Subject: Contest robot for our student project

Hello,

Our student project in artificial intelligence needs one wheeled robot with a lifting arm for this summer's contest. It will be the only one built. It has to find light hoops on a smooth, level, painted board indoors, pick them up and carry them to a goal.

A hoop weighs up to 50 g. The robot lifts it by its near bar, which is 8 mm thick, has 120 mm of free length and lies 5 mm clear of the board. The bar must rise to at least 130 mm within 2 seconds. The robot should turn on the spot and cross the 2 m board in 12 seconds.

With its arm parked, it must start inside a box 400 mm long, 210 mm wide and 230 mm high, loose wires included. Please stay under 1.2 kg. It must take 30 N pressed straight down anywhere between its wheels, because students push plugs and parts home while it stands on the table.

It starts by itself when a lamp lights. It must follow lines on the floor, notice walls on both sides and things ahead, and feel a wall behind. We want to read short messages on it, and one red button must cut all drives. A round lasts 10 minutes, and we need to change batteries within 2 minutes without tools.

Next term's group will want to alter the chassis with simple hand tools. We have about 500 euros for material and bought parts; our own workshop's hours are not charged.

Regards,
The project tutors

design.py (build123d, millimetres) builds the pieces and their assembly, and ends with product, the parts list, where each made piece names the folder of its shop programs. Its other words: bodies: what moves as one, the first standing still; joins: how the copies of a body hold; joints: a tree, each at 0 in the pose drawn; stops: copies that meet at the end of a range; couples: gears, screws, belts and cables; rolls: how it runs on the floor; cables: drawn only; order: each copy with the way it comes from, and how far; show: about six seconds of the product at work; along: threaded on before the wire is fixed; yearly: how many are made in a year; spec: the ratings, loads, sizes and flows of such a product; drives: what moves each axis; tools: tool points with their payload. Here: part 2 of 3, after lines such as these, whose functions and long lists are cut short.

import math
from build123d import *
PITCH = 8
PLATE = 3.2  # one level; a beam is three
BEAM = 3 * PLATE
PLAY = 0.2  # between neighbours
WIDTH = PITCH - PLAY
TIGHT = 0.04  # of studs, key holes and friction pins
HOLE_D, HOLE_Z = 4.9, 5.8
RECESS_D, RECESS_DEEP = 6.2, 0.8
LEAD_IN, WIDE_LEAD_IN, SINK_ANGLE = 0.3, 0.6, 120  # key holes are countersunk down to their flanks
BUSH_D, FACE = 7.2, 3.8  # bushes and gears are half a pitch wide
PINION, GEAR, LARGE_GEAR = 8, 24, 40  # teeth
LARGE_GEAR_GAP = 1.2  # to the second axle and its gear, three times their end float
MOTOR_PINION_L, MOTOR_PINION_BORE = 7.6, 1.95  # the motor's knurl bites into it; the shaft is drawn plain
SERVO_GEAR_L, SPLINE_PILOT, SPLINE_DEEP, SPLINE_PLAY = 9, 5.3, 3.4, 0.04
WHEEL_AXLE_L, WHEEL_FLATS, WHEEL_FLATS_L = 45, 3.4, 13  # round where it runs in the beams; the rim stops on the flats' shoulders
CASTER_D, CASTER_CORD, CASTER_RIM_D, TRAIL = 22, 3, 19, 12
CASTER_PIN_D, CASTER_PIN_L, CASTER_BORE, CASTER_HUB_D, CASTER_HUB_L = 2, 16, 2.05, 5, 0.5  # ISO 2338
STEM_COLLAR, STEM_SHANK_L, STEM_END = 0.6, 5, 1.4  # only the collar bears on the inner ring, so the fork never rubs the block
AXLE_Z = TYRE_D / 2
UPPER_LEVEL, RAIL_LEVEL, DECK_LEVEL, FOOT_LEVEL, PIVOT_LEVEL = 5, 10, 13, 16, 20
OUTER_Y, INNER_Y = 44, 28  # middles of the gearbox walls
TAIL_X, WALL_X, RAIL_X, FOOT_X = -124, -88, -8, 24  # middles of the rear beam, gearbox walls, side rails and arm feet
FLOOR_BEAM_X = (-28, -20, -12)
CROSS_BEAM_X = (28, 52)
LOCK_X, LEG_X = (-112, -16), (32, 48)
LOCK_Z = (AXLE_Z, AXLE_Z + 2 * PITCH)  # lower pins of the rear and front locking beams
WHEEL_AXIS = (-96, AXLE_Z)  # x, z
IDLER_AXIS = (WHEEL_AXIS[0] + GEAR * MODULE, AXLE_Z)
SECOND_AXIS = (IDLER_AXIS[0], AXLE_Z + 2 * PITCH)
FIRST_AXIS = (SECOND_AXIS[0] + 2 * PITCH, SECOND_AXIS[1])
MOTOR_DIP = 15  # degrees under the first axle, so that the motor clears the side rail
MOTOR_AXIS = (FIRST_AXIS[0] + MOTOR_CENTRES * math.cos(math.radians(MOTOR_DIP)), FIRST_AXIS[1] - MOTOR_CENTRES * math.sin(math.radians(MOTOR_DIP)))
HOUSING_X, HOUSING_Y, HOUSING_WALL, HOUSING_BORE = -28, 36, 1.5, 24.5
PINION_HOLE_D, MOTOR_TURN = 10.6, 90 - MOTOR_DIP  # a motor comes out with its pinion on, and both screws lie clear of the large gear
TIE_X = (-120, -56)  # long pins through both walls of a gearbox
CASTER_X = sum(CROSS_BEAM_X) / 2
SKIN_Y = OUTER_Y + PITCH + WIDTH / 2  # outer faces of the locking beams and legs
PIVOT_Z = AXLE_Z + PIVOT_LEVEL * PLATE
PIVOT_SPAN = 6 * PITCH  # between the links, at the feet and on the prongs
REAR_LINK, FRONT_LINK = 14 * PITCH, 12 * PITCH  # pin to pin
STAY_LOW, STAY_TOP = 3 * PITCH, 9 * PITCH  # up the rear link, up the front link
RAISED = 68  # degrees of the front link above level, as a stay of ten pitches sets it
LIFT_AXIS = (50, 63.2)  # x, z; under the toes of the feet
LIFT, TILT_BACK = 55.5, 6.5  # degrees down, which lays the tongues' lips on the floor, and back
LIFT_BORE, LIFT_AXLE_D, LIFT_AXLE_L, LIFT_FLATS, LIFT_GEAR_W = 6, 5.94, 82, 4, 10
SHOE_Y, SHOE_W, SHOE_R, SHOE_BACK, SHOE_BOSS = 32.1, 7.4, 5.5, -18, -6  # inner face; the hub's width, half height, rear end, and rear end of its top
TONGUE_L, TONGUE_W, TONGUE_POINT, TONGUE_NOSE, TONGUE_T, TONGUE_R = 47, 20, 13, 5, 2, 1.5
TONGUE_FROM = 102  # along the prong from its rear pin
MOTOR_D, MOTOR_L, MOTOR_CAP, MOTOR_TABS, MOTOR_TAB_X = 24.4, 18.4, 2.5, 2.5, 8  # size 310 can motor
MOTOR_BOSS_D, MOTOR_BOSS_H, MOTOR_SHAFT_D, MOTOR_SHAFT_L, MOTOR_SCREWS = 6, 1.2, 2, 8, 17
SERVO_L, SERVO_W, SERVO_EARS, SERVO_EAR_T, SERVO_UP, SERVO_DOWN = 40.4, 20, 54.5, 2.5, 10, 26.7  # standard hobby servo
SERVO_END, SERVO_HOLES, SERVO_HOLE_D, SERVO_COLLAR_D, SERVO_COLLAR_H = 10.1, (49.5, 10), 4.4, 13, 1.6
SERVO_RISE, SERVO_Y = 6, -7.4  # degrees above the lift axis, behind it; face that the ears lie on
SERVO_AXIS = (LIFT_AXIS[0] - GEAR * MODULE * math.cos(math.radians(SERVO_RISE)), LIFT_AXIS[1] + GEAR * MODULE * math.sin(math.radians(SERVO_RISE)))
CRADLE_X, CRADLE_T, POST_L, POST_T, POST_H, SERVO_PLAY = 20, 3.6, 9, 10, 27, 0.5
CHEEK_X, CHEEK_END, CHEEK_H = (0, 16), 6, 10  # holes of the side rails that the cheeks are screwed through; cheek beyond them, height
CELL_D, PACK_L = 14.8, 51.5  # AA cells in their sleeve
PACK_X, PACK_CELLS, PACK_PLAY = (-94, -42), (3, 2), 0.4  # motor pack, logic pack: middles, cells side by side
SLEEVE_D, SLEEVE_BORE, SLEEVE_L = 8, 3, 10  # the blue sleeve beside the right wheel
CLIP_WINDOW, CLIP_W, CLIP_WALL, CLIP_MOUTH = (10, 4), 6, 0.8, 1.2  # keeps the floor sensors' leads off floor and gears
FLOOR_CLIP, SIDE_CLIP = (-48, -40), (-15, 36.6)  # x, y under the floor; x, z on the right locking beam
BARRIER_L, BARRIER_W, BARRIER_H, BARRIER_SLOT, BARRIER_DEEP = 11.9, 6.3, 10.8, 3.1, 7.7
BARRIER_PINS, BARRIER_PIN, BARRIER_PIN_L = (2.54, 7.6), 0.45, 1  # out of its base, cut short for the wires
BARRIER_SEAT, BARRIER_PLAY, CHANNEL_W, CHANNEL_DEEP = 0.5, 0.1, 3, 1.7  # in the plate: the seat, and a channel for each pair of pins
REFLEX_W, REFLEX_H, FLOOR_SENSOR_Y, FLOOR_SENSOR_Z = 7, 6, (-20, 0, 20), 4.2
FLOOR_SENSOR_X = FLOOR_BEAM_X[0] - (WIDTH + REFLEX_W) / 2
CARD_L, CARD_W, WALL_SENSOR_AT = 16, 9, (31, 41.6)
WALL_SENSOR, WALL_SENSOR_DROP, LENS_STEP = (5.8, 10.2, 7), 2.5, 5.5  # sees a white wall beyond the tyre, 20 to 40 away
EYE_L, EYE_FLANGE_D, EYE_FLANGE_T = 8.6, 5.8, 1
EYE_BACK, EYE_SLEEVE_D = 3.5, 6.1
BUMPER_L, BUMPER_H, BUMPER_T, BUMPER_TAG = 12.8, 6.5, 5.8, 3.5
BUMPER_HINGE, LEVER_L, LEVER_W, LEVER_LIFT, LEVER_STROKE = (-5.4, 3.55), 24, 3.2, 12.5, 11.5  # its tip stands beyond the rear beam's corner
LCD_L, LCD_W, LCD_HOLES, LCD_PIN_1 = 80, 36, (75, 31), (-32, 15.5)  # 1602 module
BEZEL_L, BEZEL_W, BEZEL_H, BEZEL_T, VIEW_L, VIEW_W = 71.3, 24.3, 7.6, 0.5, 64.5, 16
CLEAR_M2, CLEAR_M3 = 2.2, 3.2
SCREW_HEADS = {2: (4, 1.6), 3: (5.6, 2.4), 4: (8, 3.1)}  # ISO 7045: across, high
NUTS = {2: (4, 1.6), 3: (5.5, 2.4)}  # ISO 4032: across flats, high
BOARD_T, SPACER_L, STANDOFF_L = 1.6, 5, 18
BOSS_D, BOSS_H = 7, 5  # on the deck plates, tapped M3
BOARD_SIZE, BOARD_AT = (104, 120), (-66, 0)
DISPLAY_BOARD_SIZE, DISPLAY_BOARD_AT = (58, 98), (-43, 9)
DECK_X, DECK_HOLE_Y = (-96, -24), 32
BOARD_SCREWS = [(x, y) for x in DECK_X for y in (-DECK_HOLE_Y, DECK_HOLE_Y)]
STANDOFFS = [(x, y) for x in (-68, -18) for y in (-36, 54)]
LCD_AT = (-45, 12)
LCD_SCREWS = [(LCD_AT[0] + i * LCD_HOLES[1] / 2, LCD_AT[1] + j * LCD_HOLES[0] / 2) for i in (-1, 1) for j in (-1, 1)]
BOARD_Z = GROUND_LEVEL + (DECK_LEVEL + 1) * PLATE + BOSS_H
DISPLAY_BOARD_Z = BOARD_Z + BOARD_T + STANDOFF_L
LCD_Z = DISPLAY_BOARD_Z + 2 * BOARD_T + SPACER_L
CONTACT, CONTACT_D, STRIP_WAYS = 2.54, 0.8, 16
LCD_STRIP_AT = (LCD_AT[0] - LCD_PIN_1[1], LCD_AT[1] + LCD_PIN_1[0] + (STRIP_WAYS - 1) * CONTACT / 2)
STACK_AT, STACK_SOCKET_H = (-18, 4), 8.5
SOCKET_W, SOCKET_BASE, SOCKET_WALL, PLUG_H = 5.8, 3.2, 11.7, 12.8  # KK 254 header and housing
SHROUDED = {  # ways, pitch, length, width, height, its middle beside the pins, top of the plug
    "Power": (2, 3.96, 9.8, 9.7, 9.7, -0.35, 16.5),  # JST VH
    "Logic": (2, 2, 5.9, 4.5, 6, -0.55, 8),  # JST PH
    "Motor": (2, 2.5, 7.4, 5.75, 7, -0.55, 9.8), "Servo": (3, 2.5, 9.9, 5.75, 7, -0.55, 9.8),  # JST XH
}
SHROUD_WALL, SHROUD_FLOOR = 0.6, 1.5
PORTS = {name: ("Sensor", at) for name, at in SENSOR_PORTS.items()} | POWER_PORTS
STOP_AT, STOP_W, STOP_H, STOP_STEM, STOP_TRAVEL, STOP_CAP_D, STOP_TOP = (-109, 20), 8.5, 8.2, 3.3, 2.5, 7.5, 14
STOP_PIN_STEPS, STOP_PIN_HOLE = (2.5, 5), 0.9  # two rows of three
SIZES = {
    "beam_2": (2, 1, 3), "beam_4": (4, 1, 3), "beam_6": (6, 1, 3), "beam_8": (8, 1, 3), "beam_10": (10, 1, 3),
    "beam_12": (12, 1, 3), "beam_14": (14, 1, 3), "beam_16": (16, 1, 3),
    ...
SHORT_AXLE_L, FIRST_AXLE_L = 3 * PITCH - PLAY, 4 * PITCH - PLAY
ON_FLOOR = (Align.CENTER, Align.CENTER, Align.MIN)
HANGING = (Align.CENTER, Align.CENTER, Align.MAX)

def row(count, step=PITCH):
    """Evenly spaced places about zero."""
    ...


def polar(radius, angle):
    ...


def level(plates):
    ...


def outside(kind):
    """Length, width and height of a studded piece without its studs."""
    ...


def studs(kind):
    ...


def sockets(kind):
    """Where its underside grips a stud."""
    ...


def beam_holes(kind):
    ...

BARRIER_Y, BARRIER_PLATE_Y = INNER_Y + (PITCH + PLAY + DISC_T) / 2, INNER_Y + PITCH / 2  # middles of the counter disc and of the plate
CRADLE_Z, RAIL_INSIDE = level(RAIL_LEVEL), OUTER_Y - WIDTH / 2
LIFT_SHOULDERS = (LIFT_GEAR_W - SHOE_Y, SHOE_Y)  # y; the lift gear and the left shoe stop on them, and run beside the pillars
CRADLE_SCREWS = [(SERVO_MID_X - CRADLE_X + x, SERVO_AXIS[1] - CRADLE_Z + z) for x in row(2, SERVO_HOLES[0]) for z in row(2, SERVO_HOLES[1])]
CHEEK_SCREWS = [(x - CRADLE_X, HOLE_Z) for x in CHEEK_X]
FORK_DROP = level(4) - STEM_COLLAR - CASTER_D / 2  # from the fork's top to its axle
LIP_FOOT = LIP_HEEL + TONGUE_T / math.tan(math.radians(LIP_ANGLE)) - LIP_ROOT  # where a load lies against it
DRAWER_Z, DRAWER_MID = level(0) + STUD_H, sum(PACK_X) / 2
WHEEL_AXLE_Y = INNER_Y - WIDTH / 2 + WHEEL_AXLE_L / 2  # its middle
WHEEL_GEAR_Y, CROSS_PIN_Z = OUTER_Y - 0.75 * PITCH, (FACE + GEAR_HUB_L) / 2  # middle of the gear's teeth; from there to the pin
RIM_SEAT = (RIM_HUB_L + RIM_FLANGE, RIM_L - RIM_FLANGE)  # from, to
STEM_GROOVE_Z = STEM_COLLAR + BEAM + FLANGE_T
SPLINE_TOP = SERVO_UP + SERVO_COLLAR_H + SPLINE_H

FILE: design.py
def make_light_barrier():
    """Hangs from its base on z = 0; the slot lies across y."""
    with BuildPart() as barrier:
        Box(BARRIER_W, BARRIER_L, BARRIER_H, align=HANGING)
        with GridLocations(*BARRIER_PINS, 2, 2):
            Box(BARRIER_PIN, BARRIER_PIN, BARRIER_PIN_L, align=ON_FLOOR)
        with Locations((0, 0, -BARRIER_H)):
            Box(BARRIER_W, BARRIER_SLOT, BARRIER_DEEP, align=ON_FLOOR, mode=Mode.SUBTRACT)
    return barrier.part


def make_reflex_sensor():
    """Looks along +z through two windows."""
    with BuildPart() as sensor:
        Box(REFLEX_W, REFLEX_W, REFLEX_H, align=ON_FLOOR)
        with Locations((0, 0, REFLEX_H)), GridLocations(3, 0, 2, 1):
            Hole(1.2, 0.5)
    return sensor.part


def make_wall_sensor():
    """Looks along +z through two lenses."""
    with BuildPart() as sensor:
        Box(*WALL_SENSOR, align=ON_FLOOR)
        with Locations((0, 0, WALL_SENSOR[2])), GridLocations(0, LENS_STEP, 1, 2):
            Hole(1.6, 0.5)
    return sensor.part


def make_sensor_card():
    with BuildPart() as card:
        Box(CARD_W, CARD_L, BOARD_T, align=ON_FLOOR)
    return card.part


def make_eye():
    """An emitter or phototransistor in a 5 mm lamp case; its flange ends on z = 0."""
    with BuildPart() as eye:
        Cylinder((HOLE_D + TIGHT) / 2, EYE_L - EYE_FLANGE_T, align=ON_FLOOR)
        fillet(eye.edges().sort_by(Axis.Z)[-1], 2.2)
        Cylinder(EYE_FLANGE_D / 2, EYE_FLANGE_T, align=HANGING)
    return eye.part


def make_eye_sleeve():
    with BuildPart() as sleeve:
        Cylinder(EYE_SLEEVE_D / 2, EYE_BACK, align=ON_FLOOR)
        Hole(HOLE_D / 2)
    return sleeve.part


def make_bumper_switch():
    """Lies on z = 0; the lever is at +y, the tags at -y: common under the hinge, then the closing and the opening contact."""
    with BuildPart() as case:
        Box(BUMPER_L, BUMPER_H, BUMPER_T, align=ON_FLOOR)
        with Locations((*BUMPER_HINGE, BUMPER_T / 2)):
            Cylinder(0.65, LEVER_W + 0.2, mode=Mode.SUBTRACT)
        with Locations((0, -BUMPER_H / 2, BUMPER_T / 2)), GridLocations(2 * CONTACT, 0, 3, 1):
            Box(0.5, BUMPER_TAG, 1.2, align=(Align.CENTER, Align.MAX, Align.CENTER))
    return case.part


def make_bumper_lever():
    with BuildPart() as lever:
        with Locations(Location((*BUMPER_HINGE, BUMPER_T / 2), (0, 0, LEVER_LIFT))):
            Cylinder(0.6, LEVER_W)
            Box(LEVER_L, 0.3, LEVER_W, align=(Align.MIN, Align.CENTER, Align.CENTER))
    return lever.part


def make_stop_switch():
    with BuildPart() as case:
        Box(STOP_W, STOP_W, STOP_H, align=ON_FLOOR)
        chamfer(case.edges().group_by(Axis.Z)[-1], LEAD_IN)
        with Locations((0, 0, 0.4 * STOP_H)), GridLocations(0, STOP_W, 1, 2):
            Box(0.4 * STOP_W, 0.4, 1.4, mode=Mode.SUBTRACT)  # windows where the case snaps on its base
        with Locations((0, 0, STOP_H)):
            Box(STOP_STEM + PLAY, STOP_STEM + PLAY, 3, mode=Mode.SUBTRACT)
        with Locations((0, 0, STOP_H - 0.7)):
            Box(STOP_STEM + 1.2, STOP_STEM + 1.2, STOP_TRAVEL + 1.2, align=HANGING, mode=Mode.SUBTRACT)  # room for the stem's foot
        with Locations((0, 0, -1.25)), GridLocations(*STOP_PIN_STEPS, 3, 2):
            Box(0.6, 0.3, 4.5)
    return case.part


def make_stop_button():
    with BuildPart() as button:
        with Locations((0, 0, STOP_TOP)):
            Cylinder(STOP_CAP_D / 2, STOP_TOP - STOP_H - STOP_TRAVEL - PLAY, align=HANGING)
        fillet(button.edges().sort_by(Axis.Z)[-1], 0.5)
        with Locations((0, 0, STOP_H - 1.75)):
            Box(STOP_STEM + 1, STOP_STEM + 1, 1, align=ON_FLOOR)  # foot, held under the case's lip
            Box(STOP_STEM, STOP_STEM, 2 * STOP_TRAVEL, align=ON_FLOOR)
    return button.part


def make_sensor_socket():
    """A pin header whose back wall keys the plug."""
    with BuildPart() as header:
        Box(3 * CONTACT, SOCKET_W, SOCKET_BASE, align=ON_FLOOR)
        with Locations((0, 0.5 - SOCKET_W / 2)):
            Box(2 * CONTACT, 1, SOCKET_WALL, align=ON_FLOOR)
        with GridLocations(CONTACT, 0, 3, 1):
            Cylinder(CONTACT_D / 2, SOCKET_WALL - 1, align=ON_FLOOR)
    return header.part


def make_sensor_plug():
    with BuildPart() as housing:
        with BuildSketch(Plane.XY.offset(SOCKET_BASE)):
            Rectangle(3 * CONTACT + 0.5, SOCKET_W)
            with Locations((0, -SOCKET_W / 2)):
                Rectangle(2 * CONTACT + 0.2, 2.2, mode=Mode.SUBTRACT)
        extrude(amount=PLUG_H)
        with GridLocations(CONTACT, 0, 3, 1):
            Cylinder((CONTACT_D - TIGHT) / 2, SOCKET_WALL, align=ON_FLOOR, mode=Mode.SUBTRACT)
    return housing.part


def make_socket(kind):
    """A shrouded header; its pins stand off the middle, which keys the plug."""
    ways, pitch, long, wide, high, aside, _ = SHROUDED[kind]
    with BuildPart() as header:
        with Locations((0, aside)):
            Box(long, wide, high, align=ON_FLOOR)
        with Locations((0, aside, SHROUD_FLOOR)):
            Box(long - 2 * SHROUD_WALL, wide - 2 * SHROUD_WALL, high, align=ON_FLOOR, mode=Mode.SUBTRACT)
        with GridLocations(pitch, 0, ways, 1):
            Cylinder(CONTACT_D / 2, high - 1, align=ON_FLOOR)
    return header.part


def make_plug(kind):
    ways, pitch, long, wide, high, aside, top = SHROUDED[kind]
    with BuildPart() as housing:
        with Locations((0, aside, SHROUD_FLOOR)):
            Box(long - 2 * SHROUD_WALL - PLAY, wide - 2 * SHROUD_WALL - PLAY, top - SHROUD_FLOOR, align=ON_FLOOR)
        with GridLocations(pitch, 0, ways, 1):
            Cylinder((CONTACT_D - TIGHT) / 2, high, align=ON_FLOOR, mode=Mode.SUBTRACT)
    return housing.part


def strip(high, pins=0, holes=0):
    """A 16-way strip along y, with pins below it or holes in its top."""
    with BuildPart() as part:
        Box(CONTACT, STRIP_WAYS * CONTACT, high, align=ON_FLOOR)
        with GridLocations(0, CONTACT, 1, STRIP_WAYS):
            if pins:
                Cylinder(CONTACT_D / 2, pins, align=HANGING)
            if holes:
                with Locations((0, 0, high)):
                    Hole((CONTACT_D - TIGHT) / 2, holes)
    return part.part


def make_stack_socket():
    return strip(STACK_SOCKET_H, holes=6.5)


def make_stack_header():
    return strip(STANDOFF_L - STACK_SOCKET_H, pins=6)


def make_display_header():
    return strip(SPACER_L)


def make_display():
    """The module's own board; its front face lies on z = 0."""
    with BuildPart() as pcb:
        Box(LCD_L, LCD_W, BOARD_T, align=HANGING)
        with GridLocations(*LCD_HOLES, 2, 2):
            Hole(2.5 / 2)
        with Locations(*[(LCD_PIN_1[0] + k * CONTACT, LCD_PIN_1[1]) for k in range(STRIP_WAYS)]):
            Hole(0.5)
    return pcb.part


def make_display_bezel():
    with BuildPart() as bezel:
        Box(BEZEL_L, BEZEL_W, BEZEL_H, align=ON_FLOOR)
        Box(BEZEL_L - 2 * BEZEL_T, BEZEL_W - 2 * BEZEL_T, BEZEL_H - BEZEL_T, align=ON_FLOOR, mode=Mode.SUBTRACT)
        Box(VIEW_L, VIEW_W, BEZEL_H, align=ON_FLOOR, mode=Mode.SUBTRACT)
    return bezel.part


def make_display_glass():
    with BuildPart() as glass:
        Box(BEZEL_L - 2 * BEZEL_T, BEZEL_W - 2 * BEZEL_T, BEZEL_H - BEZEL_T, align=ON_FLOOR)
    return glass.part


def make_screw(d, long):
    across, high = SCREW_HEADS[d]
    with BuildPart() as screw:
        Cylinder(across / 2, high, align=ON_FLOOR)
        fillet(screw.edges().sort_by(Axis.Z)[-1], high / 2)
        Cylinder(d / 2, long, align=HANGING)
        with Locations((0, 0, high)), PolarLocations(0, 2, angular_range=180):
            Box(across / 2, d / 5, high, mode=Mode.SUBTRACT)
    return screw.part


def hexagon(d, high):
    with BuildPart() as part:
        with BuildSketch():
            RegularPolygon(NUTS[d][0] / 2, 6, major_radius=False)
            Circle(d / 2, mode=Mode.SUBTRACT)
        extrude(amount=high)
    return part.part


def make_nut(d):
    return hexagon(d, NUTS[d][1])


def make_standoff():
    return hexagon(3, STANDOFF_L)


def make_display_spacer():
    with BuildPart() as spacer:
        Cylinder(NUTS[2][0] / 2, SPACER_L, align=ON_FLOOR)
        Hole(CLEAR_M2 / 2)
    return spacer.part


# ---- The pieces
YELLOW, BLACK, GREY, DARK_GREY, WHITE = "#e8b21c plastic", "#141416 plastic", "#8d9094 plastic", "#4e5154 plastic", "#e6e2dc plastic"
ABS, POM, STEEL = "ABS", "acetal (POM)", "free-cutting steel 11SMnPb30"


def made(folder, finish, material=ABS):
    return {"folder": folder, "material": material, "finish": finish}


def bought(name, finish, material, grams, **more):
    return {"bought": name, "finish": finish, "material": material, "grams": grams, **more}


def tapped(d, pitch, start, end):
    return {"male": False, "d": d, "pitch": pitch, "from": start, "to": end}


STOCK = {  # name and grams of each studded element
    **{f"beam_{long}": (f"LEGO Technic brick 1 x {long} with cross holes", grams) for long, grams in ((2, 0.8), (4, 1.5), (6, 2.2), (8, 2.85), (10, 3.6), (12, 4.2), (14, 4.9), (16, 5.7))},
    **{f"plate_{wide}x{long}": (f"LEGO plate {wide} x {long}", grams) for wide, long, grams in ((1, 6, 1.06), (1, 8, 1.37), (1, 10, 1.67), (2, 4, 1.2), (2, 8, 2.3), (2, 12, 3.5))},
}
ELEMENTS = {
    "Front link": ("beam_16", YELLOW), "Rear link": ("beam_16", YELLOW), "Prong": ("beam_16", YELLOW), "Stay": ("beam_12", YELLOW), "Tip plate": ("plate_1x6", BLACK),
    "Pivot beam": ("beam_2", DARK_GREY), "Foot plate": ("plate_1x8", YELLOW), "Foot beam": ("beam_8", YELLOW),
    "Side rail": ("beam_16", BLACK), "Cross beam": ("beam_12", BLACK),
    "Gearbox beam": ("beam_10", BLACK), "Gearbox plate": ("plate_1x10", BLACK), "Yellow gearbox plate": ("plate_1x10", YELLOW),
    "Floor beam": ("beam_14", BLACK), "Yellow floor beam": ("beam_14", YELLOW), "Cross plate": ("plate_2x12", BLACK), "Floor plate": ("plate_2x8", BLACK),
    "Short beam": ("beam_6", BLACK), "Short plate": ("plate_1x6", BLACK), "Short yellow beam": ("beam_6", YELLOW), "Short yellow plate": ("plate_1x6", YELLOW),
    "Rear beam": ("beam_16", YELLOW), "Bumper beam": ("beam_2", BLACK), "Pack stop": ("beam_4", BLACK), "Cage beam": ("beam_2", BLACK),
    "Nose beam": ("beam_4", BLACK), "Locking beam": ("beam_4", BLACK), "Nose plate": ("plate_2x4", BLACK),
}
KIT_GEAR = "moulded kit spur gear for a 4.8 cross axle, module 1, {} teeth, 3.8 wide"
MOTOR = "small brushed DC motor 310, can 24.4 x 18.4, 6 V, 6700 rpm, knurled shaft"
SERVO = "hobby servo 40 x 20 with a brass 25-tooth spline, 40 g, 6 V, 0.4 N m"
DISPLAY = "character or graphic LCD module 1602, 16 x 2, 80 x 36, 5 V"
BUMPER = "bumper microswitch 12.8 x 6.5 x 5.8 with a long plain lever and solder tags, 3 A"
STOP = "PCB latching push switch 8.5 x 8.5, self-locking, round cap"
BEARING = "flanged ball bearing F684ZZ, 4 x 9 x 4"
PIECES = {
    **{piece: bought(STOCK[kind][0], finish, ABS, STOCK[kind][1]) for piece, (kind, finish) in ELEMENTS.items()},
    "Friction pin": bought("LEGO Technic friction pin, 2 long", BLACK, POM, 0.16), "Long pin": bought("LEGO Technic friction pin, 3 long", BLACK, POM, 0.25),
    "Short axle": bought("LEGO Technic cross axle, 3 long", BLACK, POM, 0.43), "Second axle": bought("LEGO Technic cross axle, 3 long", BLACK, POM, 0.43),
    "First axle": bought("LEGO Technic cross axle, 4 long", BLACK, POM, 0.6), "Bush": bought("LEGO Technic half bush", GREY, POM, 0.1),
    "Pinion": bought(KIT_GEAR.format(PINION), GREY, POM, 0.2), "Gear": bought(KIT_GEAR.format(GEAR), GREY, POM, 1.7), "Large gear": bought(KIT_GEAR.format(LARGE_GEAR), GREY, POM, 4.7),
    "Tongue": made("tongue", "#d6d2d0 plastic"), "Left shoe": made("left_shoe", BLACK), "Right shoe": made("right_shoe", BLACK),
    "Deck plate": made("deck_plate", BLACK), "Barrier plate": made("barrier_plate", BLACK), "Battery drawer": made("battery_drawer", BLACK),
    "Left housing": made("left_housing", GREY), "Right housing": made("right_housing", GREY), "Servo cradle": made("servo_cradle", BLACK),
    "Caster block": made("caster_block", BLACK), "Caster fork": made("caster_fork", BLACK), "Caster wheel": made("caster_wheel", WHITE, POM),
    # steel: in acetal the wheel axles would yield under a hand, and the lift axle would let the left prong lag
    "Wheel axle": made("wheel_axle", "blackened steel", STEEL), "Lift axle": made("lift_axle", "blackened steel", STEEL), "Caster stem": made("caster_stem", "blackened steel", STEEL),
    "Motor pinion": made("motor_pinion", GREY, POM), "Wheel gear": made("wheel_gear", GREY, POM), "Lift gear": made("lift_gear", BLACK, POM),
    "Servo gear": made("servo_gear", BLACK, POM), "Counter disc": made("counter_disc", BLACK, POM), "Rim": made("rim", WHITE, POM),
    "Controller board": made("controller_board", "#12301f plastic", "FR4"), "Display board": made("display_board", "#12301f plastic", "FR4"),
    "Tyre": bought("balloon tyre 43.2 x 26 for an 18 mm rim, free bore 17.3", "black rubber", "rubber", 13),
    "Caster tyre": {"bought": "ORING 16x3"}, "Caster axle": {"bought": "ISO2338 2x16"}, "Stem clip": {"bought": "DIN6799 3.2"},
    "Outer ring": bought(BEARING, "steel", "bearing steel 100Cr6", 0.8), "Inner ring": bought(BEARING, "steel", "bearing steel 100Cr6", 0.35),
    "Cross pin": bought("slotted spring pin ISO 8752 1.5 x 8, heavy duty, 1.58 kN", "oiled spring steel", "spring steel", 0.066, flexible=True),
    "Motor": bought(MOTOR, "zinc steel", "steel", 28.7, threads=[tapped(2, 0.4, [x, 0, 0], [x, 0, -3]) for x in row(2, MOTOR_SCREWS)]),
    "Motor shaft": bought(MOTOR, "steel", "steel", 0.24),
    "Servo": bought(SERVO, BLACK, "pa6, glass-filled", 38.8),
    "Servo output": bought(SERVO, "brass", "brass", 1.2, threads=[tapped(3, 0.5, [0, 0, SPLINE_TOP], [0, 0, SPLINE_TOP - 5.2])]),
    "Motor pack": bought("NiCd battery pack 6 x AA, 7.2 V, 0.8 Ah, with a resettable fuse and leads", "#1c2430 plastic", "cells in pvc sleeve", 145),
    "Logic pack": bought("alkaline battery pack 4 x AA, 6 V, 2.5 Ah, with a resettable fuse and leads", "#1c2430 plastic", "cells in pvc sleeve", 98),
    "Lead sleeve": bought("soft cable sleeve 8 x 10", "#2c5aa8 plastic", "pvc", 0.4),
    "Cable clip": bought("self-adhesive flat cable clip, 10 x 4 inside", BLACK, "pa6", 0.2),
    "Light barrier": bought("slotted optical sensor TCST1103, 5 V", BLACK, "pc", 0.9),
    "Reflex sensor": bought("reflective optical sensor CNY70, 5 V", BLACK, "pc", 0.7),
    "Wall sensor": bought("reflective optical sensor TCRT5000, 5 V", BLACK, "pc", 0.5),
    "Sensor card": bought("perforated circuit board 9 x 16, phenolic, with solder pads", "#c9a23c plastic", "phenolic laminate", 0.4),
    "Phototransistor": bought("phototransistor 5 mm SFH 313 FA with a daylight filter, 5 V", "#20202c plastic", "epoxy", 0.3),
    "Infrared emitter": bought("infrared LED 5 mm LD 271, 1.3 V, 100 mA, 0.13 W", "#20202c plastic", "epoxy", 0.3),
    "Eye sleeve": bought("black LED spacer tube 4.9 x 6.1 x 3.5", BLACK, "pvc", 0.05),
    "Bumper switch": bought(BUMPER, BLACK, "pbt", 0.5), "Bumper lever": bought(BUMPER, "stainless steel", "stainless steel 301", 0.2),
    "Stop switch": bought(STOP, BLACK, "pa66", 0.97), "Stop button": bought(STOP, "#a3261c plastic", "pom", 0.25),
    "Sensor socket": bought("keyed pin header KK 254, 3 ways, 4 A", BLACK, "pa6", 0.4),
    "Sensor plug": bought("keyed crimp plug KK 254, 3 ways, 4 A", "#26263a plastic", "pa6", 0.6),
    "Power socket": bought("shrouded header JST VH, 2 ways, 10 A", BLACK, "pbt", 0.8), "Power plug": bought("keyed crimp plug JST VH, 2 ways, 10 A, for 0.33 to 1.25 mm2", BLACK, "pa6", 0.9),
    "Logic socket": bought("shrouded header JST PH, 2 ways, 2 A", BLACK, "pa6", 0.1), "Logic plug": bought("keyed crimp plug JST PH, 2 ways, 2 A, for 0.05 to 0.22 mm2", BLACK, "pa6", 0.1),
    "Motor socket": bought("shrouded header JST XH, 2 ways, 3 A", BLACK, "pa6", 0.2), "Motor plug": bought("keyed crimp plug JST XH, 2 ways, 3 A, for 0.05 to 0.33 mm2", BLACK, "pa6", 0.25),
    "Servo socket": bought("shrouded header JST XH, 3 ways, 3 A", BLACK, "pa6", 0.3), "Servo plug": bought("keyed crimp plug JST XH, 3 ways, 3 A, for 0.05 to 0.33 mm2", BLACK, "pa6", 0.35),
    "Stack socket": bought("pin socket 1 x 16, 2.54 mm", BLACK, "pbt", 1.3),
    "Stack header": bought("stacking pin header 1 x 16, 2.54 mm, 9.5 high", BLACK, "pbt", 1.6),
    "Display header": bought("stacking pin header 1 x 16, 2.54 mm, 5 high", BLACK, "pbt", 1.1),
    "Display": bought(DISPLAY, "#12301f plastic", "glass-filled epoxy board", 9.7),
    "Display bezel": bought(DISPLAY, "#a9b2ba paint", "mild steel", 8),
    "Display glass": bought(DISPLAY, "#585d52 plastic", "glass and acrylic light guide", 15.2),
    "Standoff": bought("hexagon standoff M3 x 18, female-female, 5.5 across flats, black nylon", BLACK, "pa6", 0.5, threads=[tapped(3, 0.5, [0, 0, 0], [0, 0, STANDOFF_L])]),
    "Display spacer": bought("round spacer M2 x 5, bore 2.2, outside 4, nylon", BLACK, "pa6", 0.05),
    "Motor screw": {"bought": "ISO7045 M2x4"}, "Gear screw": {"bought": "ISO7045 M3x10"},  # these two shake or turn, and have a nylon locking patch
    "Display screw": {"bought": "ISO7045 M2x10"}, "Board screw": {"bought": "ISO7045 M3x8"}, "Servo screw": {"bought": "ISO7045 M4x12"},
    "Cradle screw": {"bought": "ISO7045 M4x16", "finish": "blackened steel"}, "Display nut": {"bought": "ISO4032 M2"},
}
PIECES["Servo cradle"]["threads"] = [tapped(4, 0.7, [x, SERVO_Y, z], [x, SERVO_Y + POST_T, z]) for x, z in CRADLE_SCREWS]
PIECES["Servo cradle"]["threads"] += [tapped(4, 0.7, [x, s * RAIL_INSIDE, z], [x, s * (RAIL_INSIDE - PITCH), z]) for x, z in CHEEK_SCREWS for s in (-1, 1)]
PIECES["Deck plate"]["threads"] = [tapped(3, 0.5, [x, 0, PLATE + BOSS_H], [x, 0, 0]) for x in row(2, 2 * DECK_HOLE_Y)]

# ---- Placing: each copy is entered once, with its place, its body and its step in the order of assembly
PLACES, BODIES, JOINS, JOINTS, COUPLES, STOPS, DRIVES, ORDER = {}, {"chassis": []}, [], [], [], [], [], []
STUDS_AT, SOCKETS_AT, WHEEL_STEPS, MOTOR_STEPS = {}, {}, [], []
SIDES = {-1: "right", 1: "left"}
UP, DOWN, AHEAD, BEHIND, ACROSS = [0, 0, 1], [0, 0, -1], [1, 0, 0], [-1, 0, 0], [0, 1, 0]


def copy(piece, at, body="chassis", **joined):
    """Enters a copy; a keyword names a join and the copy or copies that it goes to."""
    PLACES.setdefault(piece, []).append(at)
    name = f"{piece}-{len(PLACES[piece])}"
    BODIES.setdefault(body, []).append(name)
    JOINS.extend([name, other, how] for how, others in joined.items() for other in ([others] if isinstance(others, str) else others))
    kind = ELEMENTS[piece][0] if piece in ELEMENTS else PIECES[piece].get("folder")
    if kind in SIZES:
        spot = lambda x, y, z: tuple(round(v, 1) for v in (at * Pos(x, y, z)).position)
        STUDS_AT[name] = {spot(x, y, outside(kind)[2]) for x, y in studs(kind)}
        SOCKETS_AT[name] = {spot(x, y, 0) for x, y in sockets(kind)}
    return name


def lay(piece, x, y, plates, across=False, **more):
    """A studded piece on the grid, by its middle and its level."""
    return copy(piece, Pos(x, y, level(plates)) * Rot(0, 0, 90 * across), **more)


def pinned(kind, point, y, angle, hole=0, flipped=False):
    """The place of a beam that stands at an angle, with one of its holes on the point (x, z)."""
    return Pos(point[0], y, point[1]) * Rot(0, -angle, 0) * Rot(180 * flipped, 0, 0) * Pos(-beam_holes(kind)[hole], 0, -HOLE_Z)


def on_axis(point, y, turn=0, side=-1):
    """The place of a round piece on a cross axis through (x, z); its own z points to that side."""
    return Pos(point[0], y, point[1]) * Rot(-90 * side, 0, 0) * Rot(0, 0, -side * turn)


def put(names, way=UP, travel=15):
    return {"put": [names] if isinstance(names, str) else list(names), "from": way, "travel": travel}


def unit(name, steps, way=UP, travel=60):
    """Built aside, then put in as one."""
    return [{"group": name, "steps": steps}, put("@" + name, way, travel)]


def hinge(name, on, point, y, **more):
    JOINTS.append({"name": name, "type": "hinge", "on": on, "moves": name, "at": [point[0], y, point[1]], "axis": ACROSS, **more})


def bearing(a, b):
    return math.degrees(math.atan2(b[1] - a[1], b[0] - a[0]))


def along(point, distance, angle):
    return tuple(p + step for p, step in zip(point, polar(distance, angle)))


def meshed(turn, axis, teeth, other_axis, other_teeth):
    """How far the other gear is turned, so that its gap faces this one's tooth."""
    line = bearing(axis, other_axis)
    return line + 180 + 180 / other_teeth - (turn - line) * teeth / other_teeth


def gear_wall(y):
    return [put(lay(piece, WALL_X, y, plates)) for piece, plates in (("Gearbox beam", 0), ("Gearbox plate", 3), ("Gearbox plate", 4), ("Gearbox beam", UPPER_LEVEL))]


def build_floor():
    plates = [lay("Cross plate", x, 0, -1, True) for x in (-120, -48)] + [lay("Floor plate", x, 0, -1, True) for x in (-96, -72)]
    beams = [lay(piece, x, 0, -3, True) for piece, x in zip(("Yellow floor beam", "Yellow floor beam", "Floor beam"), FLOOR_BEAM_X)]
    ORDER.extend([{"put": plates + beams[:1]}, *(put(name) for name in beams[1:])])
    ORDER.append(put([copy("Reflex sensor", Pos(FLOOR_SENSOR_X, y, FLOOR_SENSOR_Z + REFLEX_H) * Rot(180, 0, 0), glue=beams[0]) for y in FLOOR_SENSOR_Y], DOWN))
    ORDER.append(put(copy("Cable clip", Pos(*FLOOR_CLIP, level(-1)) * Rot(180, 0, 0), glue=plates[1]), DOWN))


def build_drive(s):
    """One side's gearbox, motor and wheel: 8 to 40, 8 to 24, and 8 to 24 through an idler. Teeth and journals get silicone grease."""
    side, out, inward = SIDES[s], [0, s, 0], [0, -s, 0]
    inner_bay, outer_bay, first_layer = (OUTER_Y + k * PITCH / 4 for k in (-5, -3, 3))
    second_layer = first_layer + FACE + LARGE_GEAR_GAP
    turns = {"wheel": 0}
    turns["idler"] = meshed(turns["wheel"], WHEEL_AXIS, GEAR, IDLER_AXIS, GEAR)
    turns["second axle"] = meshed(turns["idler"], IDLER_AXIS, GEAR, SECOND_AXIS, PINION)
    turns["first axle"] = meshed(turns["second axle"], SECOND_AXIS, GEAR, FIRST_AXIS, PINION)
    turns["motor"] = meshed(turns["first axle"], FIRST_AXIS, LARGE_GEAR, MOTOR_AXIS, PINION)
    axes = {"wheel": WHEEL_AXIS, "idler": IDLER_AXIS, "second axle": SECOND_AXIS, "first axle": FIRST_AXIS, "motor": MOTOR_AXIS}
    shafts = {}

    def fit(piece, shaft, y, facing=s):
        return copy(piece, on_axis(axes[shaft], s * y, turns[shaft], facing), f"{side} {shaft}", press=shafts.get(shaft, []))

    # The outer gear of each cross axle is pressed flush with its end, and that sets the gap between the two layers.
    for shaft, piece, y in (("wheel", "Wheel axle", WHEEL_AXLE_Y), ("idler", "Short axle", HOUSING_Y), ("second axle", "Second axle", first_layer + (FACE - SHORT_AXLE_L) / 2),
                            ("first axle", "First axle", second_layer + (FACE - FIRST_AXLE_L) / 2)):
        shafts[shaft] = fit(piece, shaft, y)
    wheel_gear = copy("Wheel gear", on_axis(WHEEL_AXIS, s * WHEEL_GEAR_Y, 0, -s), f"{side} wheel")
    cross_pin = copy("Cross pin", Pos(WHEEL_AXIS[0], s * (WHEEL_GEAR_Y - CROSS_PIN_Z), WHEEL_AXIS[1]), f"{side} wheel", press=[wheel_gear, shafts["wheel"]])
    idler, second_pinion = fit("Gear", "idler", outer_bay), fit("Pinion", "second axle", outer_bay)
    on_axles = {"wheel": [put(wheel_gear, inward), put(cross_pin)],
                "second axle": [put(second_pinion, inward), put(fit("Counter disc", "second axle", inner_bay), inward)],
                "idler": [put(idler, out), put(fit("Bush", "idler", inner_bay), inward)],
                "first axle": [put(fit("Bush", "first axle", y), inward, 20) for y in (outer_bay, inner_bay)]}
    gearbox = gear_wall(s * INNER_Y)
    gearbox.append(put([copy("Long pin", on_axis((x, AXLE_Z), s * (OUTER_Y - PITCH / 2), 0, s), snap=[f"Gearbox beam-{k + 2 * s}" for k in (3, 5)]) for x in TIE_X], out))
    for shaft, steps in on_axles.items():
        gearbox += unit(f"{side} {shaft} set", [put(shafts[shaft]), *steps], out, 20)
    ORDER.extend(unit(f"{side} gearbox", gearbox + unit(f"{side} outer wall", gear_wall(s * OUTER_Y), out, 45)))
    ORDER.append(put(lay(f"{side.title()} housing", HOUSING_X, s * HOUSING_Y, 0)))
    second_gear, first_pinion, large_gear = fit("Gear", "second axle", first_layer), fit("Pinion", "first axle", first_layer), fit("Large gear", "first axle", second_layer)
    ORDER.extend(put(gear, out) for gear in (second_gear, first_pinion, large_gear))

    # With the drawer out, a motor is changed through the battery tunnel.
    face = OUTER_Y + WIDTH / 2 - HOUSING_WALL
    motor = copy("Motor", on_axis(MOTOR_AXIS, s * face, MOTOR_TURN, s))
    shafts["motor"] = fit("Motor shaft", "motor", face)
    motor_pinion = fit("Motor pinion", "motor", second_layer + (FACE - MOTOR_PINION_L) / 2, -s)
    screws = [copy("Motor screw", on_axis(along(MOTOR_AXIS, r, MOTOR_TURN), s * (face + HOUSING_WALL), 0, s)) for r in row(2, MOTOR_SCREWS)]
    MOTOR_STEPS.extend([{"group": f"{side} motor unit", "steps": [put([motor, shafts["motor"]]), put(motor_pinion, out)]},
                        {"put": [f"@{side} motor unit"], "path": [[0, -40 * s, 0], [0, 0, 3], [-115, 0, 0]]}, put(screws, out)])

    hub = WHEEL_AXLE_Y + WHEEL_AXLE_L / 2 - WHEEL_FLATS_L
    rim = fit("Rim", "wheel", hub)
    tyre = copy("Tyre", on_axis(WHEEL_AXIS, s * (hub + sum(RIM_SEAT) / 2), 0, s), f"{side} wheel", press=rim)
    WHEEL_STEPS.extend(unit(f"{side} wheel unit", [put(rim), put(tyre, out, 30)], out, 30))

    for shaft, point in axes.items():
        hinge(f"{side} {shaft}", "chassis", point, s * (face if shaft == "motor" else HOUSING_Y))
    for follows, drive, ratio, pair in (("idler", "wheel", -1, [idler, wheel_gear]), ("second axle", "idler", -GEAR / PINION, [second_pinion, idler]),
                                        ("first axle", "second axle", -GEAR / PINION, [first_pinion, second_gear]), ("motor", "first axle", -LARGE_GEAR / PINION, [motor_pinion, large_gear])):
        COUPLES.append({"follows": f"{side} {follows}", "drive": f"{side} {drive}", "ratio": ratio, "between": pair})
    # On the bridge's 5.4 V the motor gives 1 mN m steadily at 4500 rpm and 3.9 at a stall. Through 45 to 1, rated needs 45% left
    # at the wheel and peak 55%; greased, four meshes and their journals leave 69%.
    DRIVES.append({"joint": f"{side} wheel", "by": [motor, shafts["motor"]], "rated": 0.02, "peak": 0.097, "speed": 540})


def build_frame():
    """The drawer's front stop, side rails, the upright beams that lock the stack, and the wheels."""
    ORDER.append(put(lay("Cage beam", FLOOR_BEAM_X[2], 0, 0, True, glue="Floor beam-1"), UP, 40))
    ORDER.append(put(lay("Gearbox plate", WALL_X, s * OUTER_Y, RAIL_LEVEL - 2) for s in SIDES))
    ORDER.append(put(lay("Yellow gearbox plate", WALL_X, s * OUTER_Y, RAIL_LEVEL - 1) for s in SIDES))
    for s in SIDES:
        out = [0, s, 0]
        rails = [lay("Short beam", WALL_X - 2 * PITCH, s * OUTER_Y, RAIL_LEVEL), lay("Side rail", RAIL_X, s * OUTER_Y, RAIL_LEVEL)]
        ORDER.append(put(rails))
        below = (f"Gearbox beam-{5 + 2 * s}", f"{SIDES[s].title()} housing-1")
        for piece, x, low, lower, upper in zip(("Short beam", "Locking beam"), LOCK_X, LOCK_Z, below, rails):
            pins = [copy("Friction pin", on_axis((x, z), s * (OUTER_Y + PITCH / 2)), snap=host) for z, host in ((low, lower), (level(RAIL_LEVEL) + HOLE_Z, upper))]
            at = pinned(ELEMENTS[piece][0], (x, low), s * (OUTER_Y + PITCH), 90)
            ORDER.extend([put(pins, out), put(copy(piece, at, snap=pins), out)])
    ORDER.append(put(copy("Cable clip", on_axis(SIDE_CLIP, -SKIN_Y, 90), glue="Locking beam-1"), [0, -1, 0]))
    ORDER.extend(WHEEL_STEPS)

def build_lift():
    """Servo, gears and lift axle are built into their cradle, which is screwed between the side rails."""
    near = [0, -1, 0]
    cradle = lay("Servo cradle", CRADLE_X, 0, RAIL_LEVEL)
    turn = meshed(0, LIFT_AXIS, GEAR, SERVO_AXIS, GEAR)
    servo, output = copy("Servo", on_axis(SERVO_AXIS, SERVO_Y)), copy("Servo output", on_axis(SERVO_AXIS, SERVO_Y, turn), "servo output")
    screws = [copy("Servo screw", on_axis((CRADLE_X + x, CRADLE_Z + z), SERVO_Y - SERVO_EAR_T)) for x, z in CRADLE_SCREWS]
    gear_face = SERVO_Y - SPLINE_TOP + SPLINE_DEEP - SERVO_GEAR_L
    servo_gear = copy("Servo gear", on_axis(SERVO_AXIS, gear_face + SERVO_GEAR_L / 2, turn, 1), "servo output")
    gear_screw = copy("Gear screw", on_axis(SERVO_AXIS, gear_face), "servo output")
    shaft = copy("Lift axle", on_axis(LIFT_AXIS, 0, 0, 1), "lift")
    lift_gear = copy("Lift gear", on_axis(LIFT_AXIS, LIFT_SHOULDERS[0] - LIFT_GEAR_W / 2, 0, 1), "lift", press=shaft)
    shoes = {s: copy(f"{side.title()} shoe", Pos(LIFT_AXIS[0], s * SHOE_Y, LIFT_AXIS[1]), "lift", press=shaft) for s, side in SIDES.items()}
    steps = [put(cradle), put([servo, output], UP, 30), put(screws, near), {"put": [servo_gear], "path": [[0, -SPLINE_DEEP - PLAY, 0], [0, 0, 30]]}, put(gear_screw, near)]
    steps += [*unit("lift axle set", [put(shaft), put(shoes[1], ACROSS)], ACROSS, 85), put(lift_gear, near, 20), put(shoes[-1], near)]
    ORDER.extend(unit("lift unit", steps, UP, 25))
    for s in SIDES:
        ORDER.append(put([copy("Cradle screw", on_axis((x, CRADLE_Z + HOLE_Z), s * (OUTER_Y + WIDTH / 2), 0, s)) for x in CHEEK_X], [0, s, 0], 20))
    hinge("lift", "chassis", LIFT_AXIS, 0, range=[-TILT_BACK, LIFT])
    hinge("servo output", "chassis", SERVO_AXIS, SERVO_Y - SERVO_UP)
    COUPLES.append({"follows": "servo output", "drive": "lift", "ratio": -1, "between": [servo_gear, lift_gear]})
    # a third of the servo's 0.4 N m steadily, 0.36 through the gears at a stall; frames and payload ask 0.11
    DRIVES.append({"joint": "lift", "by": [servo, output], "rated": 0.13, "peak": 0.36, "speed": 60})


def shaded_eye(at, beam):
    """A phototransistor on its sleeve, which stands in the recess of a beam's hole."""
    sleeve = copy("Eye sleeve", at * Pos(0, 0, -EYE_BACK), glue=beam)
    return [put(copy("Phototransistor", at * Pos(0, 0, -EYE_BACK), press=[sleeve, beam])), put(sleeve, list(Plane(at).z_dir))]


NOSE_X = CROSS_BEAM_X[1] + 2 * PITCH
NOSE_EYE = (NOSE_X - WIDTH / 2 + RECESS_DEEP, level(RAIL_LEVEL - 6) + HOLE_Z)  # x, z


def build_front():
    """Cross beams with the nose and the caster; the legs with the wall sensors."""
    cross = [lay("Cross beam", x, 0, RAIL_LEVEL - 3, True) for x in CROSS_BEAM_X]
    ORDER.append(put(cross, DOWN))
    front_x, hole_z = CROSS_BEAM_X[1] + PITCH / 2, level(RAIL_LEVEL - 3) + HOLE_Z
    pins = [copy("Friction pin", Pos(front_x, y, hole_z) * Rot(0, 90, 0), snap=cross[1]) for y in (-PITCH, PITCH, -5 * PITCH, 5 * PITCH)]
    neck = lay("Nose beam", front_x + PITCH / 2, 0, RAIL_LEVEL - 3, True)
    JOINS.extend([neck, name, "snap"] for name in pins[:2])
    plate, brow, chin = lay("Nose plate", front_x + PITCH, 0, RAIL_LEVEL, True), lay("Nose beam", NOSE_X, 0, RAIL_LEVEL - 3, True), lay("Nose beam", NOSE_X, 0, RAIL_LEVEL - 6, True)
    eye, emitter = (Pos(NOSE_EYE[0], y, NOSE_EYE[1]) * Rot(0, 90, 0) for y in (-PITCH, PITCH))
    steps = [put(plate), put(neck, DOWN), put(brow, DOWN), put(chin, DOWN), put(copy("Infrared emitter", emitter, press=chin, glue=chin), BEHIND)]
    ORDER.extend([put(pins, AHEAD), *unit("nose", steps + unit("nose eye", shaded_eye(eye, chin), BEHIND, 10), AHEAD, 20)])

    block = lay("Caster block", CASTER_X, 0, RAIL_LEVEL - 6, glue=cross)
    top, wheel_axis = CASTER_D / 2 + FORK_DROP, (CASTER_X - TRAIL, CASTER_D / 2)
    fork = copy("Caster fork", Pos(CASTER_X, 0, top), "caster swivel")
    stem = copy("Caster stem", Pos(CASTER_X, 0, top), "caster swivel", press=fork)
    seats = (Pos(CASTER_X, 0, top + STEM_COLLAR), Pos(CASTER_X, 0, top + STEM_GROOVE_Z) * Rot(180, 0, 0))
    lower, upper = ([copy("Outer ring", at, press=block), copy("Inner ring", at, "caster swivel", press=stem)] for at in seats)
    clip = copy("Stem clip", Pos(CASTER_X, 0, top + STEM_GROOVE_Z) * Rot(0, 0, 90), "caster swivel")
    spindle = copy("Caster axle", on_axis(wheel_axis, CASTER_PIN_L / 2), "caster swivel", press=fork)
    wheel = copy("Caster wheel", on_axis(wheel_axis, 0), "caster wheel")
    tyre = copy("Caster tyre", on_axis(wheel_axis, 0), "caster wheel", press=wheel)  # stretched into its groove
    # No pressing force passes through the balls. The lower bearing goes on the bare stem by its inner ring, and into the block by its flange;
    # the upper one is pressed by both rings at once, with the stem's collar and the block on the anvil; the fork goes on with the stem's top end on it.
    steps = [put(block), *unit("caster stem set", [put(stem), put(lower)], DOWN, 20), put(upper), put(clip, [0, -1, 0]), put(fork, DOWN)]
    steps += [*unit("caster roller", [put(wheel), put(tyre, ACROSS)], DOWN, 25), put(spindle, [0, -1, 0], 20)]
    ORDER.extend(unit("caster", steps, DOWN, 25))
    JOINTS.append({"name": "caster swivel", "type": "hinge", "on": "chassis", "moves": "caster swivel", "at": [CASTER_X, 0, top + BEAM / 2], "axis": UP})
    hinge("caster wheel", "caster swivel", wheel_axis, 0)

    for k, s in enumerate(SIDES):
        out, z = [0, s, 0], level(RAIL_LEVEL) + HOLE_Z
        pins = [copy("Friction pin", on_axis((x, z), s * (OUTER_Y + PITCH / 2)), snap=f"Side rail-{k + 1}") for x in LEG_X]
        at = pinned("beam_6", (LEG_X[0], z), s * (OUTER_Y + PITCH), -90, hole=1)
        stack = [copy("Short beam", at, snap=pins[0]), copy("Short yellow plate", at * Pos(0, 0, BEAM)), copy("Short plate", at * Pos(0, 0, BEAM + PLATE)),
                 copy("Short beam", at * Pos(0, 0, BEAM + 2 * PLATE), snap=pins[1])]
        seat = on_axis(WALL_SENSOR_AT, s * SKIN_Y, 0, s)
        card = copy("Sensor card", seat, glue=stack[0])
        sensor = copy("Wall sensor", seat * Pos(0, s * WALL_SENSOR_DROP, BOARD_T), solder=card)
        ORDER.extend([put(pins, out), *unit(f"{SIDES[s]} leg", [*(put(name, AHEAD) for name in stack), put(card, out), put(sensor, out)], out)])


REAR_PIVOT, FRONT_PIVOT = (0, PIVOT_Z), (PIVOT_SPAN, PIVOT_Z)
FRONT_KNUCKLE = along(FRONT_PIVOT, FRONT_LINK, RAISED)
DIAGONAL = math.dist(REAR_PIVOT, FRONT_KNUCKLE)
REAR_ANGLE = bearing(REAR_PIVOT, FRONT_KNUCKLE) + math.degrees(math.acos((REAR_LINK**2 + DIAGONAL**2 - PIVOT_SPAN**2) / (2 * REAR_LINK * DIAGONAL)))
REAR_KNUCKLE = along(REAR_PIVOT, REAR_LINK, REAR_ANGLE)
PRONG_ANGLE = bearing(REAR_KNUCKLE, FRONT_KNUCKLE)
STAY_FOOT, STAY_HEAD = along(REAR_PIVOT, STAY_LOW, REAR_ANGLE), along(FRONT_PIVOT, STAY_TOP, RAISED)
CARRY_POINT = along(along(REAR_KNUCKLE, TONGUE_FROM + LIP_FOOT, PRONG_ANGLE), HOLE_Z, PRONG_ANGLE - 90)  # on the tongue, against its lip


def build_arm(s):
    """One side frame: a foot, two links, the prong that they carry, and the stay that braces them. The left links' studs face forward.

    Studs alone would lift under the arm's moment, so shoe and foot are solvent-cemented."""
    side, out, inward = SIDES[s], [0, s, 0], [0, -s, 0]
    link_y, inner_seam, outer_seam = (s * (OUTER_Y + k * PITCH) for k in (1, 0.5, 1.5))
    shoe = f"{side.title()} shoe-1"
    foot = lay("Foot beam", FOOT_X, s * OUTER_Y, FOOT_LEVEL, body="lift", glue=shoe)
    plate = lay("Foot plate", FOOT_X, s * OUTER_Y, PIVOT_LEVEL - 1, body="lift", glue=foot)
    pivots = [lay("Pivot beam", x, s * OUTER_Y, PIVOT_LEVEL, body="lift", glue=plate) for x, _ in (REAR_PIVOT, FRONT_PIVOT)]
    links = [copy(piece, pinned("beam_16", point, link_y, angle, flipped=s > 0), "lift") for piece, point, angle in (("Rear link", REAR_PIVOT, REAR_ANGLE), ("Front link", FRONT_PIVOT, RAISED))]

    def pins(points, y, beams):
        return [copy("Friction pin", on_axis(point, y), "lift", snap=[link, beam]) for point, link, beam in zip(points, links, beams)]

    steps = [put(foot), put(plate), put(pivots), put(pins((REAR_PIVOT, FRONT_PIVOT), inner_seam, pivots), out), put(links, out)]
    at = pinned("beam_16", REAR_KNUCKLE, s * OUTER_Y, PRONG_ANGLE)
    prong, tip = copy("Prong", at, "lift"), copy("Tip plate", at * Pos(7 * PITCH, 0, BEAM), "lift")
    tongue = copy("Tongue", at * Pos(beam_holes("beam_16")[0] + TONGUE_FROM, 0, -TONGUE_T), "lift", glue=prong)
    up = Plane(at).z_dir
    steps += unit(f"{side} prong unit", [put(prong), put(tip, list(up)), put(tongue, list(-up)), put(pins((REAR_KNUCKLE, FRONT_KNUCKLE), inner_seam, [prong] * 2), out)], inward, 20)
    stay = copy("Stay", pinned("beam_12", STAY_FOOT, s * (OUTER_Y + 2 * PITCH), bearing(STAY_FOOT, STAY_HEAD)), "lift")
    steps += unit(f"{side} stay unit", [put(stay), put(pins((STAY_FOOT, STAY_HEAD), outer_seam, [stay] * 2), inward)], out, 20)
    ORDER.extend(unit(f"{side} frame", steps, UP, 15))


BOARD_TOP = BOARD_Z + BOARD_T
BARRIER_Z = level(DECK_LEVEL - 1) + BARRIER_SEAT  # its base


def build_electronics():
    """The light barriers' bridge, and both boards with the display on their deck plates."""
    bridge = lay("Cross plate", SECOND_AXIS[0], 0, DECK_LEVEL, True)
    plates = [copy("Barrier plate", Pos(SECOND_AXIS[0], s * BARRIER_PLATE_Y, level(DECK_LEVEL - 1)) * Rot(0, 0, 90 - 90 * s)) for s in SIDES]
    barriers = [copy("Light barrier", Pos(SECOND_AXIS[0], s * BARRIER_Y, BARRIER_Z), glue=plate) for s, plate in zip(SIDES, plates)]
    ORDER.extend(unit("barrier bridge", [put(bridge), put(plates, DOWN), put(barriers, DOWN)], UP, 20))
    for name, x, dx in zip(("rear deck", "front deck"), DECK_X, (PITCH / 2, -PITCH / 2)):  # the two plates under each keep a pack in the drawer
        ORDER.extend(unit(name, [put(lay("Deck plate", x, 0, DECK_LEVEL, True)), *(put(lay("Short plate", x + dx, 0, DECK_LEVEL - k, True), DOWN) for k in (1, 2))], UP, 25))

    main = copy("Controller board", Pos(*BOARD_AT, BOARD_Z))
    # the solder tails of sockets and headers are left off
    ports = [copy(f"{kind} socket", Pos(*at, BOARD_TOP), solder=main) for kind, at in PORTS.values()]
    stack_socket = copy("Stack socket", Pos(*STACK_AT, BOARD_TOP), solder=main)
    stop = [copy("Stop switch", Pos(*STOP_AT, BOARD_TOP), solder=main), copy("Stop button", Pos(*STOP_AT, BOARD_TOP), "stop button")]
    JOINTS.append({"name": "stop button", "type": "slide", "on": "chassis", "moves": "stop button", "at": [*STOP_AT, BOARD_TOP + STOP_H], "axis": DOWN, "range": [0, STOP_TRAVEL], "holds_by": stop})
    STOPS.append({"joint": "stop button", "at": STOP_TRAVEL, "between": stop})
    steps = [put(main), put(ports + [stack_socket]), put(stop)]
    steps += [put(copy("Standoff", Pos(*at, BOARD_TOP)) for at in STANDOFFS), put([copy("Board screw", Pos(*at, BOARD_Z) * Rot(180, 0, 0)) for at in STANDOFFS], DOWN)]
    ORDER.extend([{"group": "controller", "steps": steps}, {"put": ["@controller"], "path": [[0, 0, 12], [3, 0, 0], [0, 0, 35]]}])  # past the start eye
    ORDER.append(put([copy("Board screw", Pos(*at, BOARD_TOP)) for at in BOARD_SCREWS], UP, 30))

    upper, upper_top = copy("Display board", Pos(*DISPLAY_BOARD_AT, DISPLAY_BOARD_Z)), DISPLAY_BOARD_Z + BOARD_T
    header = copy("Stack header", Pos(*STACK_AT, BOARD_TOP + STACK_SOCKET_H), solder=upper, press=stack_socket)
    module = [copy(piece, Pos(*LCD_AT, LCD_Z) * Rot(0, 0, 90)) for piece in ("Display", "Display bezel", "Display glass")]
    lcd_strip = copy("Display header", Pos(*LCD_STRIP_AT, upper_top), solder=[upper, module[0]])
    top = [put(upper), put(header, DOWN), put([lcd_strip] + [copy("Display spacer", Pos(*at, upper_top)) for at in LCD_SCREWS]), put(module)]
    top += [put(copy("Display screw", Pos(*at, LCD_Z)) for at in LCD_SCREWS), put([copy("Display nut", Pos(*at, DISPLAY_BOARD_Z - NUTS[2][1])) for at in LCD_SCREWS], DOWN)]
    ORDER.extend([*unit("display unit", top, UP, 20), put(copy("Board screw", Pos(*at, upper_top)) for at in STANDOFFS)])
    ORDER.append(put(copy(f"{kind} plug", Pos(*at, BOARD_TOP), press=name) for name, (kind, at) in zip(ports, PORTS.values())))


# The bumpers' levers are hinged inboard, so that their tips meet a wall first at any angle up to 55 degrees.
# Pressed home, they lie flush with the rear beam, which then takes the knock.
BUMPER_X, BUMPER_Y, BUMPER_Z = TAIL_X + 0.3, OUTER_Y + 1.5 * PITCH, level(RAIL_LEVEL) - BUMPER_T / 2
MAST_Y, START_EYE = -PITCH, (TAIL_X + WIDTH / 2 - RECESS_DEEP, -2 * PITCH, level(PIVOT_LEVEL) + HOLE_Z)


def build_tail():
    """The rear beam with its bumper switches, and the stack that carries the start-light sensor."""
    steps = [put(lay("Rear beam", TAIL_X, 0, DECK_LEVEL, True))]
    steps += [put(lay(piece, TAIL_X, MAST_Y, plates, True)) for piece, plates in (("Short yellow beam", FOOT_LEVEL), ("Short yellow plate", PIVOT_LEVEL - 1), ("Short yellow beam", PIVOT_LEVEL))]
    steps += unit("start eye", shaded_eye(Pos(*START_EYE) * Rot(0, -90, 0), steps[-1]["put"][0]), AHEAD, 10)
    switches = []
    for s, side in SIDES.items():
        holder = lay("Bumper beam", TAIL_X, s * BUMPER_Y, RAIL_LEVEL, True)
        at = Pos(BUMPER_X, s * BUMPER_Y, BUMPER_Z) * Rot(0, 0, 90) * Rot(0, 90 - 90 * s, 0) * Pos(0, 0, -BUMPER_T / 2)
        switch = [copy("Bumper switch", at, glue=holder), copy("Bumper lever", at, f"{side} bumper")]
        steps.append(put(holder, DOWN))
        switches.append(put(switch, BEHIND))
        JOINTS.append({"name": f"{side} bumper", "type": "hinge", "on": "chassis", "moves": f"{side} bumper", "at": list((at * Pos(*BUMPER_HINGE, BUMPER_T / 2)).position),
                       "axis": [0, 0, -s], "range": [0, LEVER_STROKE], "holds_by": switch})
    ORDER.extend(unit("tail", steps, UP, 30) + switches)


def build_packs():
    """To change the packs, pull their plugs, tip the stop off with a thumb, and draw the drawer out by its tabs."""
    drawer = copy("Battery drawer", Pos(DRAWER_MID, 0, DRAWER_Z))
    packs = [copy(piece, Pos(x, 0, DRAWER_Z + PLATE)) for piece, x in zip(("Motor pack", "Logic pack"), PACK_X)]
    ORDER.extend(unit("loaded drawer", [put(drawer), put(packs)], BEHIND, 125))
    ORDER.append({"put": [lay("Pack stop", TAIL_X, 0, 0, True)], "path": [[0, 0, 3], [-20, 0, 0]]})


build_floor()
build_drive(-1)
build_drive(1)
build_frame()
build_lift()
build_front()
build_tail()
ORDER.extend(MOTOR_STEPS)
build_electronics()
build_arm(-1)
build_arm(1)
build_packs()
CEMENTED = [{a, b} for a, b, how in JOINS if how == "glue"]
JOINS += [[lower, upper, "press"] for lower in STUDS_AT for upper in SOCKETS_AT if STUDS_AT[lower] & SOCKETS_AT[upper] and {lower, upper} not in CEMENTED]

# ---- Leads
CORE, WIRE, MOTOR_WIRE, PACK_WIRE = 0.9, 1.1, 1.6, 1.8  # over the insulation: ribbon of 0.09 mm2; wire of 0.14, 0.33 and 0.5 mm2
RED, BLUE, VIOLET, SLATE = "#8c2420 plastic", "#2c4a8c plastic", "#4a3a78 plastic", "#5c6270 plastic"
PACK_TOP, PACK_TAIL_X = DRAWER_Z + PLATE + 2 * CELL_D, -114  # the motor pack's leads leave it under the board's notch
LANE, GROOVE_RUN = 3.2, 37  # between ribbons in a clip; of the logic pack's wires over the motor pack
TAB_Y = OUTER_Y + WIDTH / 2 - HOUSING_WALL - MOTOR_L - MOTOR_TABS
TAG_X = BUMPER_X + BUMPER_H / 2 + BUMPER_TAG / 2
SERVO_LEAD = (SERVO_AXIS[0] + SERVO_END + 1.5, SERVO_Y + SERVO_DOWN - 4, SERVO_AXIS[1])
FLOOR_TOP, FLOOR_WAY = FLOOR_SENSOR_Z + REFLEX_H, (0, -0.8, 0.6)
WALL_TAIL = (WALL_SENSOR_AT[0], SKIN_Y + BOARD_T, WALL_SENSOR_AT[1] + 5)
EYE_TAIL = EYE_BACK + EYE_FLANGE_T
SLEEVE_AT, SLEEVE_RISE = (-92, -94, 46), 40  # holds the right bumper's wires together
ORDER.append({"put": [copy("Lead sleeve", Pos(*SLEEVE_AT) * Rot(0, 90 - SLEEVE_RISE, 0))], "in_place": "threaded"})


def lead(d, terminal, leaving, port, cores, *points, straight=0):
    """Wires side by side, from a terminal, straight on at first, over free points into a plug. cores: colour by contact, counted from the plug's middle."""
    kind, (x, y) = PORTS[port]
    pitch, top = (SHROUDED[kind][1], BOARD_TOP + SHROUDED[kind][-1]) if kind in SHROUDED else (CONTACT, BOARD_TOP + SOCKET_BASE + PLUG_H)
    points = [Vector(terminal) + Vector(leaving) * straight, *(Vector(point) for point in points), Vector(x + sum(cores) / len(cores) * pitch, y, top)]
    runs = [(b - a).normalized() for a, b in zip(points, points[1:])]
    headings = [Vector(leaving), *((a + b).normalized() for a, b in zip(runs, runs[1:])), Vector(DOWN)]
    if straight:
        points, headings = [Vector(terminal), *points], [headings[0], *headings]
    sides = [Vector(*AHEAD)]  # across the ribbon, which twists as little as it can
    for heading in headings[-2::-1]:
        sides.insert(0, (sides[0] - heading * sides[0].dot(heading)).normalized())
    wires = []
    for aside, (contact, colour) in zip(row(len(cores), d), cores.items()):
        way = [point + side * aside for point, side in zip(points[:-1], sides)] + [Vector(x + contact * pitch, y, top)]
        wires.append({"d": d, "finish": colour, "through": [["chassis", [round(v, 2) for v in at], [round(v, 3) for v in to]] for at, to in zip(way, headings)]})
    return wires


def motor_tab(s, end):
    x, z = along(MOTOR_AXIS, end * MOTOR_TAB_X, -MOTOR_DIP)
    return x, s * TAB_Y, z


def counter_lead(s, cores, *points):
    """A wire from each of the barrier's four pins, back along the plate's channels: receiver outboard, emitter inboard."""
    wires, z = [], BARRIER_Z + BARRIER_PIN_L / 2
    for (contact, colour), (i, j), apart in zip(cores, ((-1, 1), (1, 1), (-1, -1), (1, -1)), row(4, CORE)):
        pin_x, pin_y = SECOND_AXIS[0] + i * BARRIER_PINS[0] / 2, s * (BARRIER_Y + j * (BARRIER_PINS[1] / 2 + (i > 0) * (CORE + BARRIER_PIN) / 2))
        way = [(x + apart, y, height) for x, y, height in points]
        start = pin_x - (i < 0) * BARRIER_PIN / 2
        wires += lead(CORE, (start, pin_y, z), BEHIND, f"{SIDES[s]} counter", {contact: colour}, *way, straight=start - SECOND_AXIS[0] + PITCH - CORE)
    return wires


def through_floor_clip(lane):
    return FLOOR_CLIP[0] - lane * LANE, FLOOR_CLIP[1], level(-1) - CLIP_WALL - CLIP_WINDOW[1] / 2


def through_side_clip(lane):
    return SIDE_CLIP[0], -SKIN_Y - CLIP_WALL - CLIP_WINDOW[1] / 2, SIDE_CLIP[1] + lane * LANE


def in_groove(side):
    """Between two cells on top of the packs, so that the logic pack's wires come out with the drawer."""
    return PACK_X[1] - PACK_L / 2, (CELL_D + side * 1.4) / 2, PACK_TOP - CORE


def through_sleeve(side):
    """Where a wire enters and leaves the sleeve."""
    return [(SLEEVE_AT[0] + x, SLEEVE_AT[1] + side * 0.6, SLEEVE_AT[2] + z) for x, z in (polar(run, SLEEVE_RISE) for run in row(4, SLEEVE_L / 1.5))]
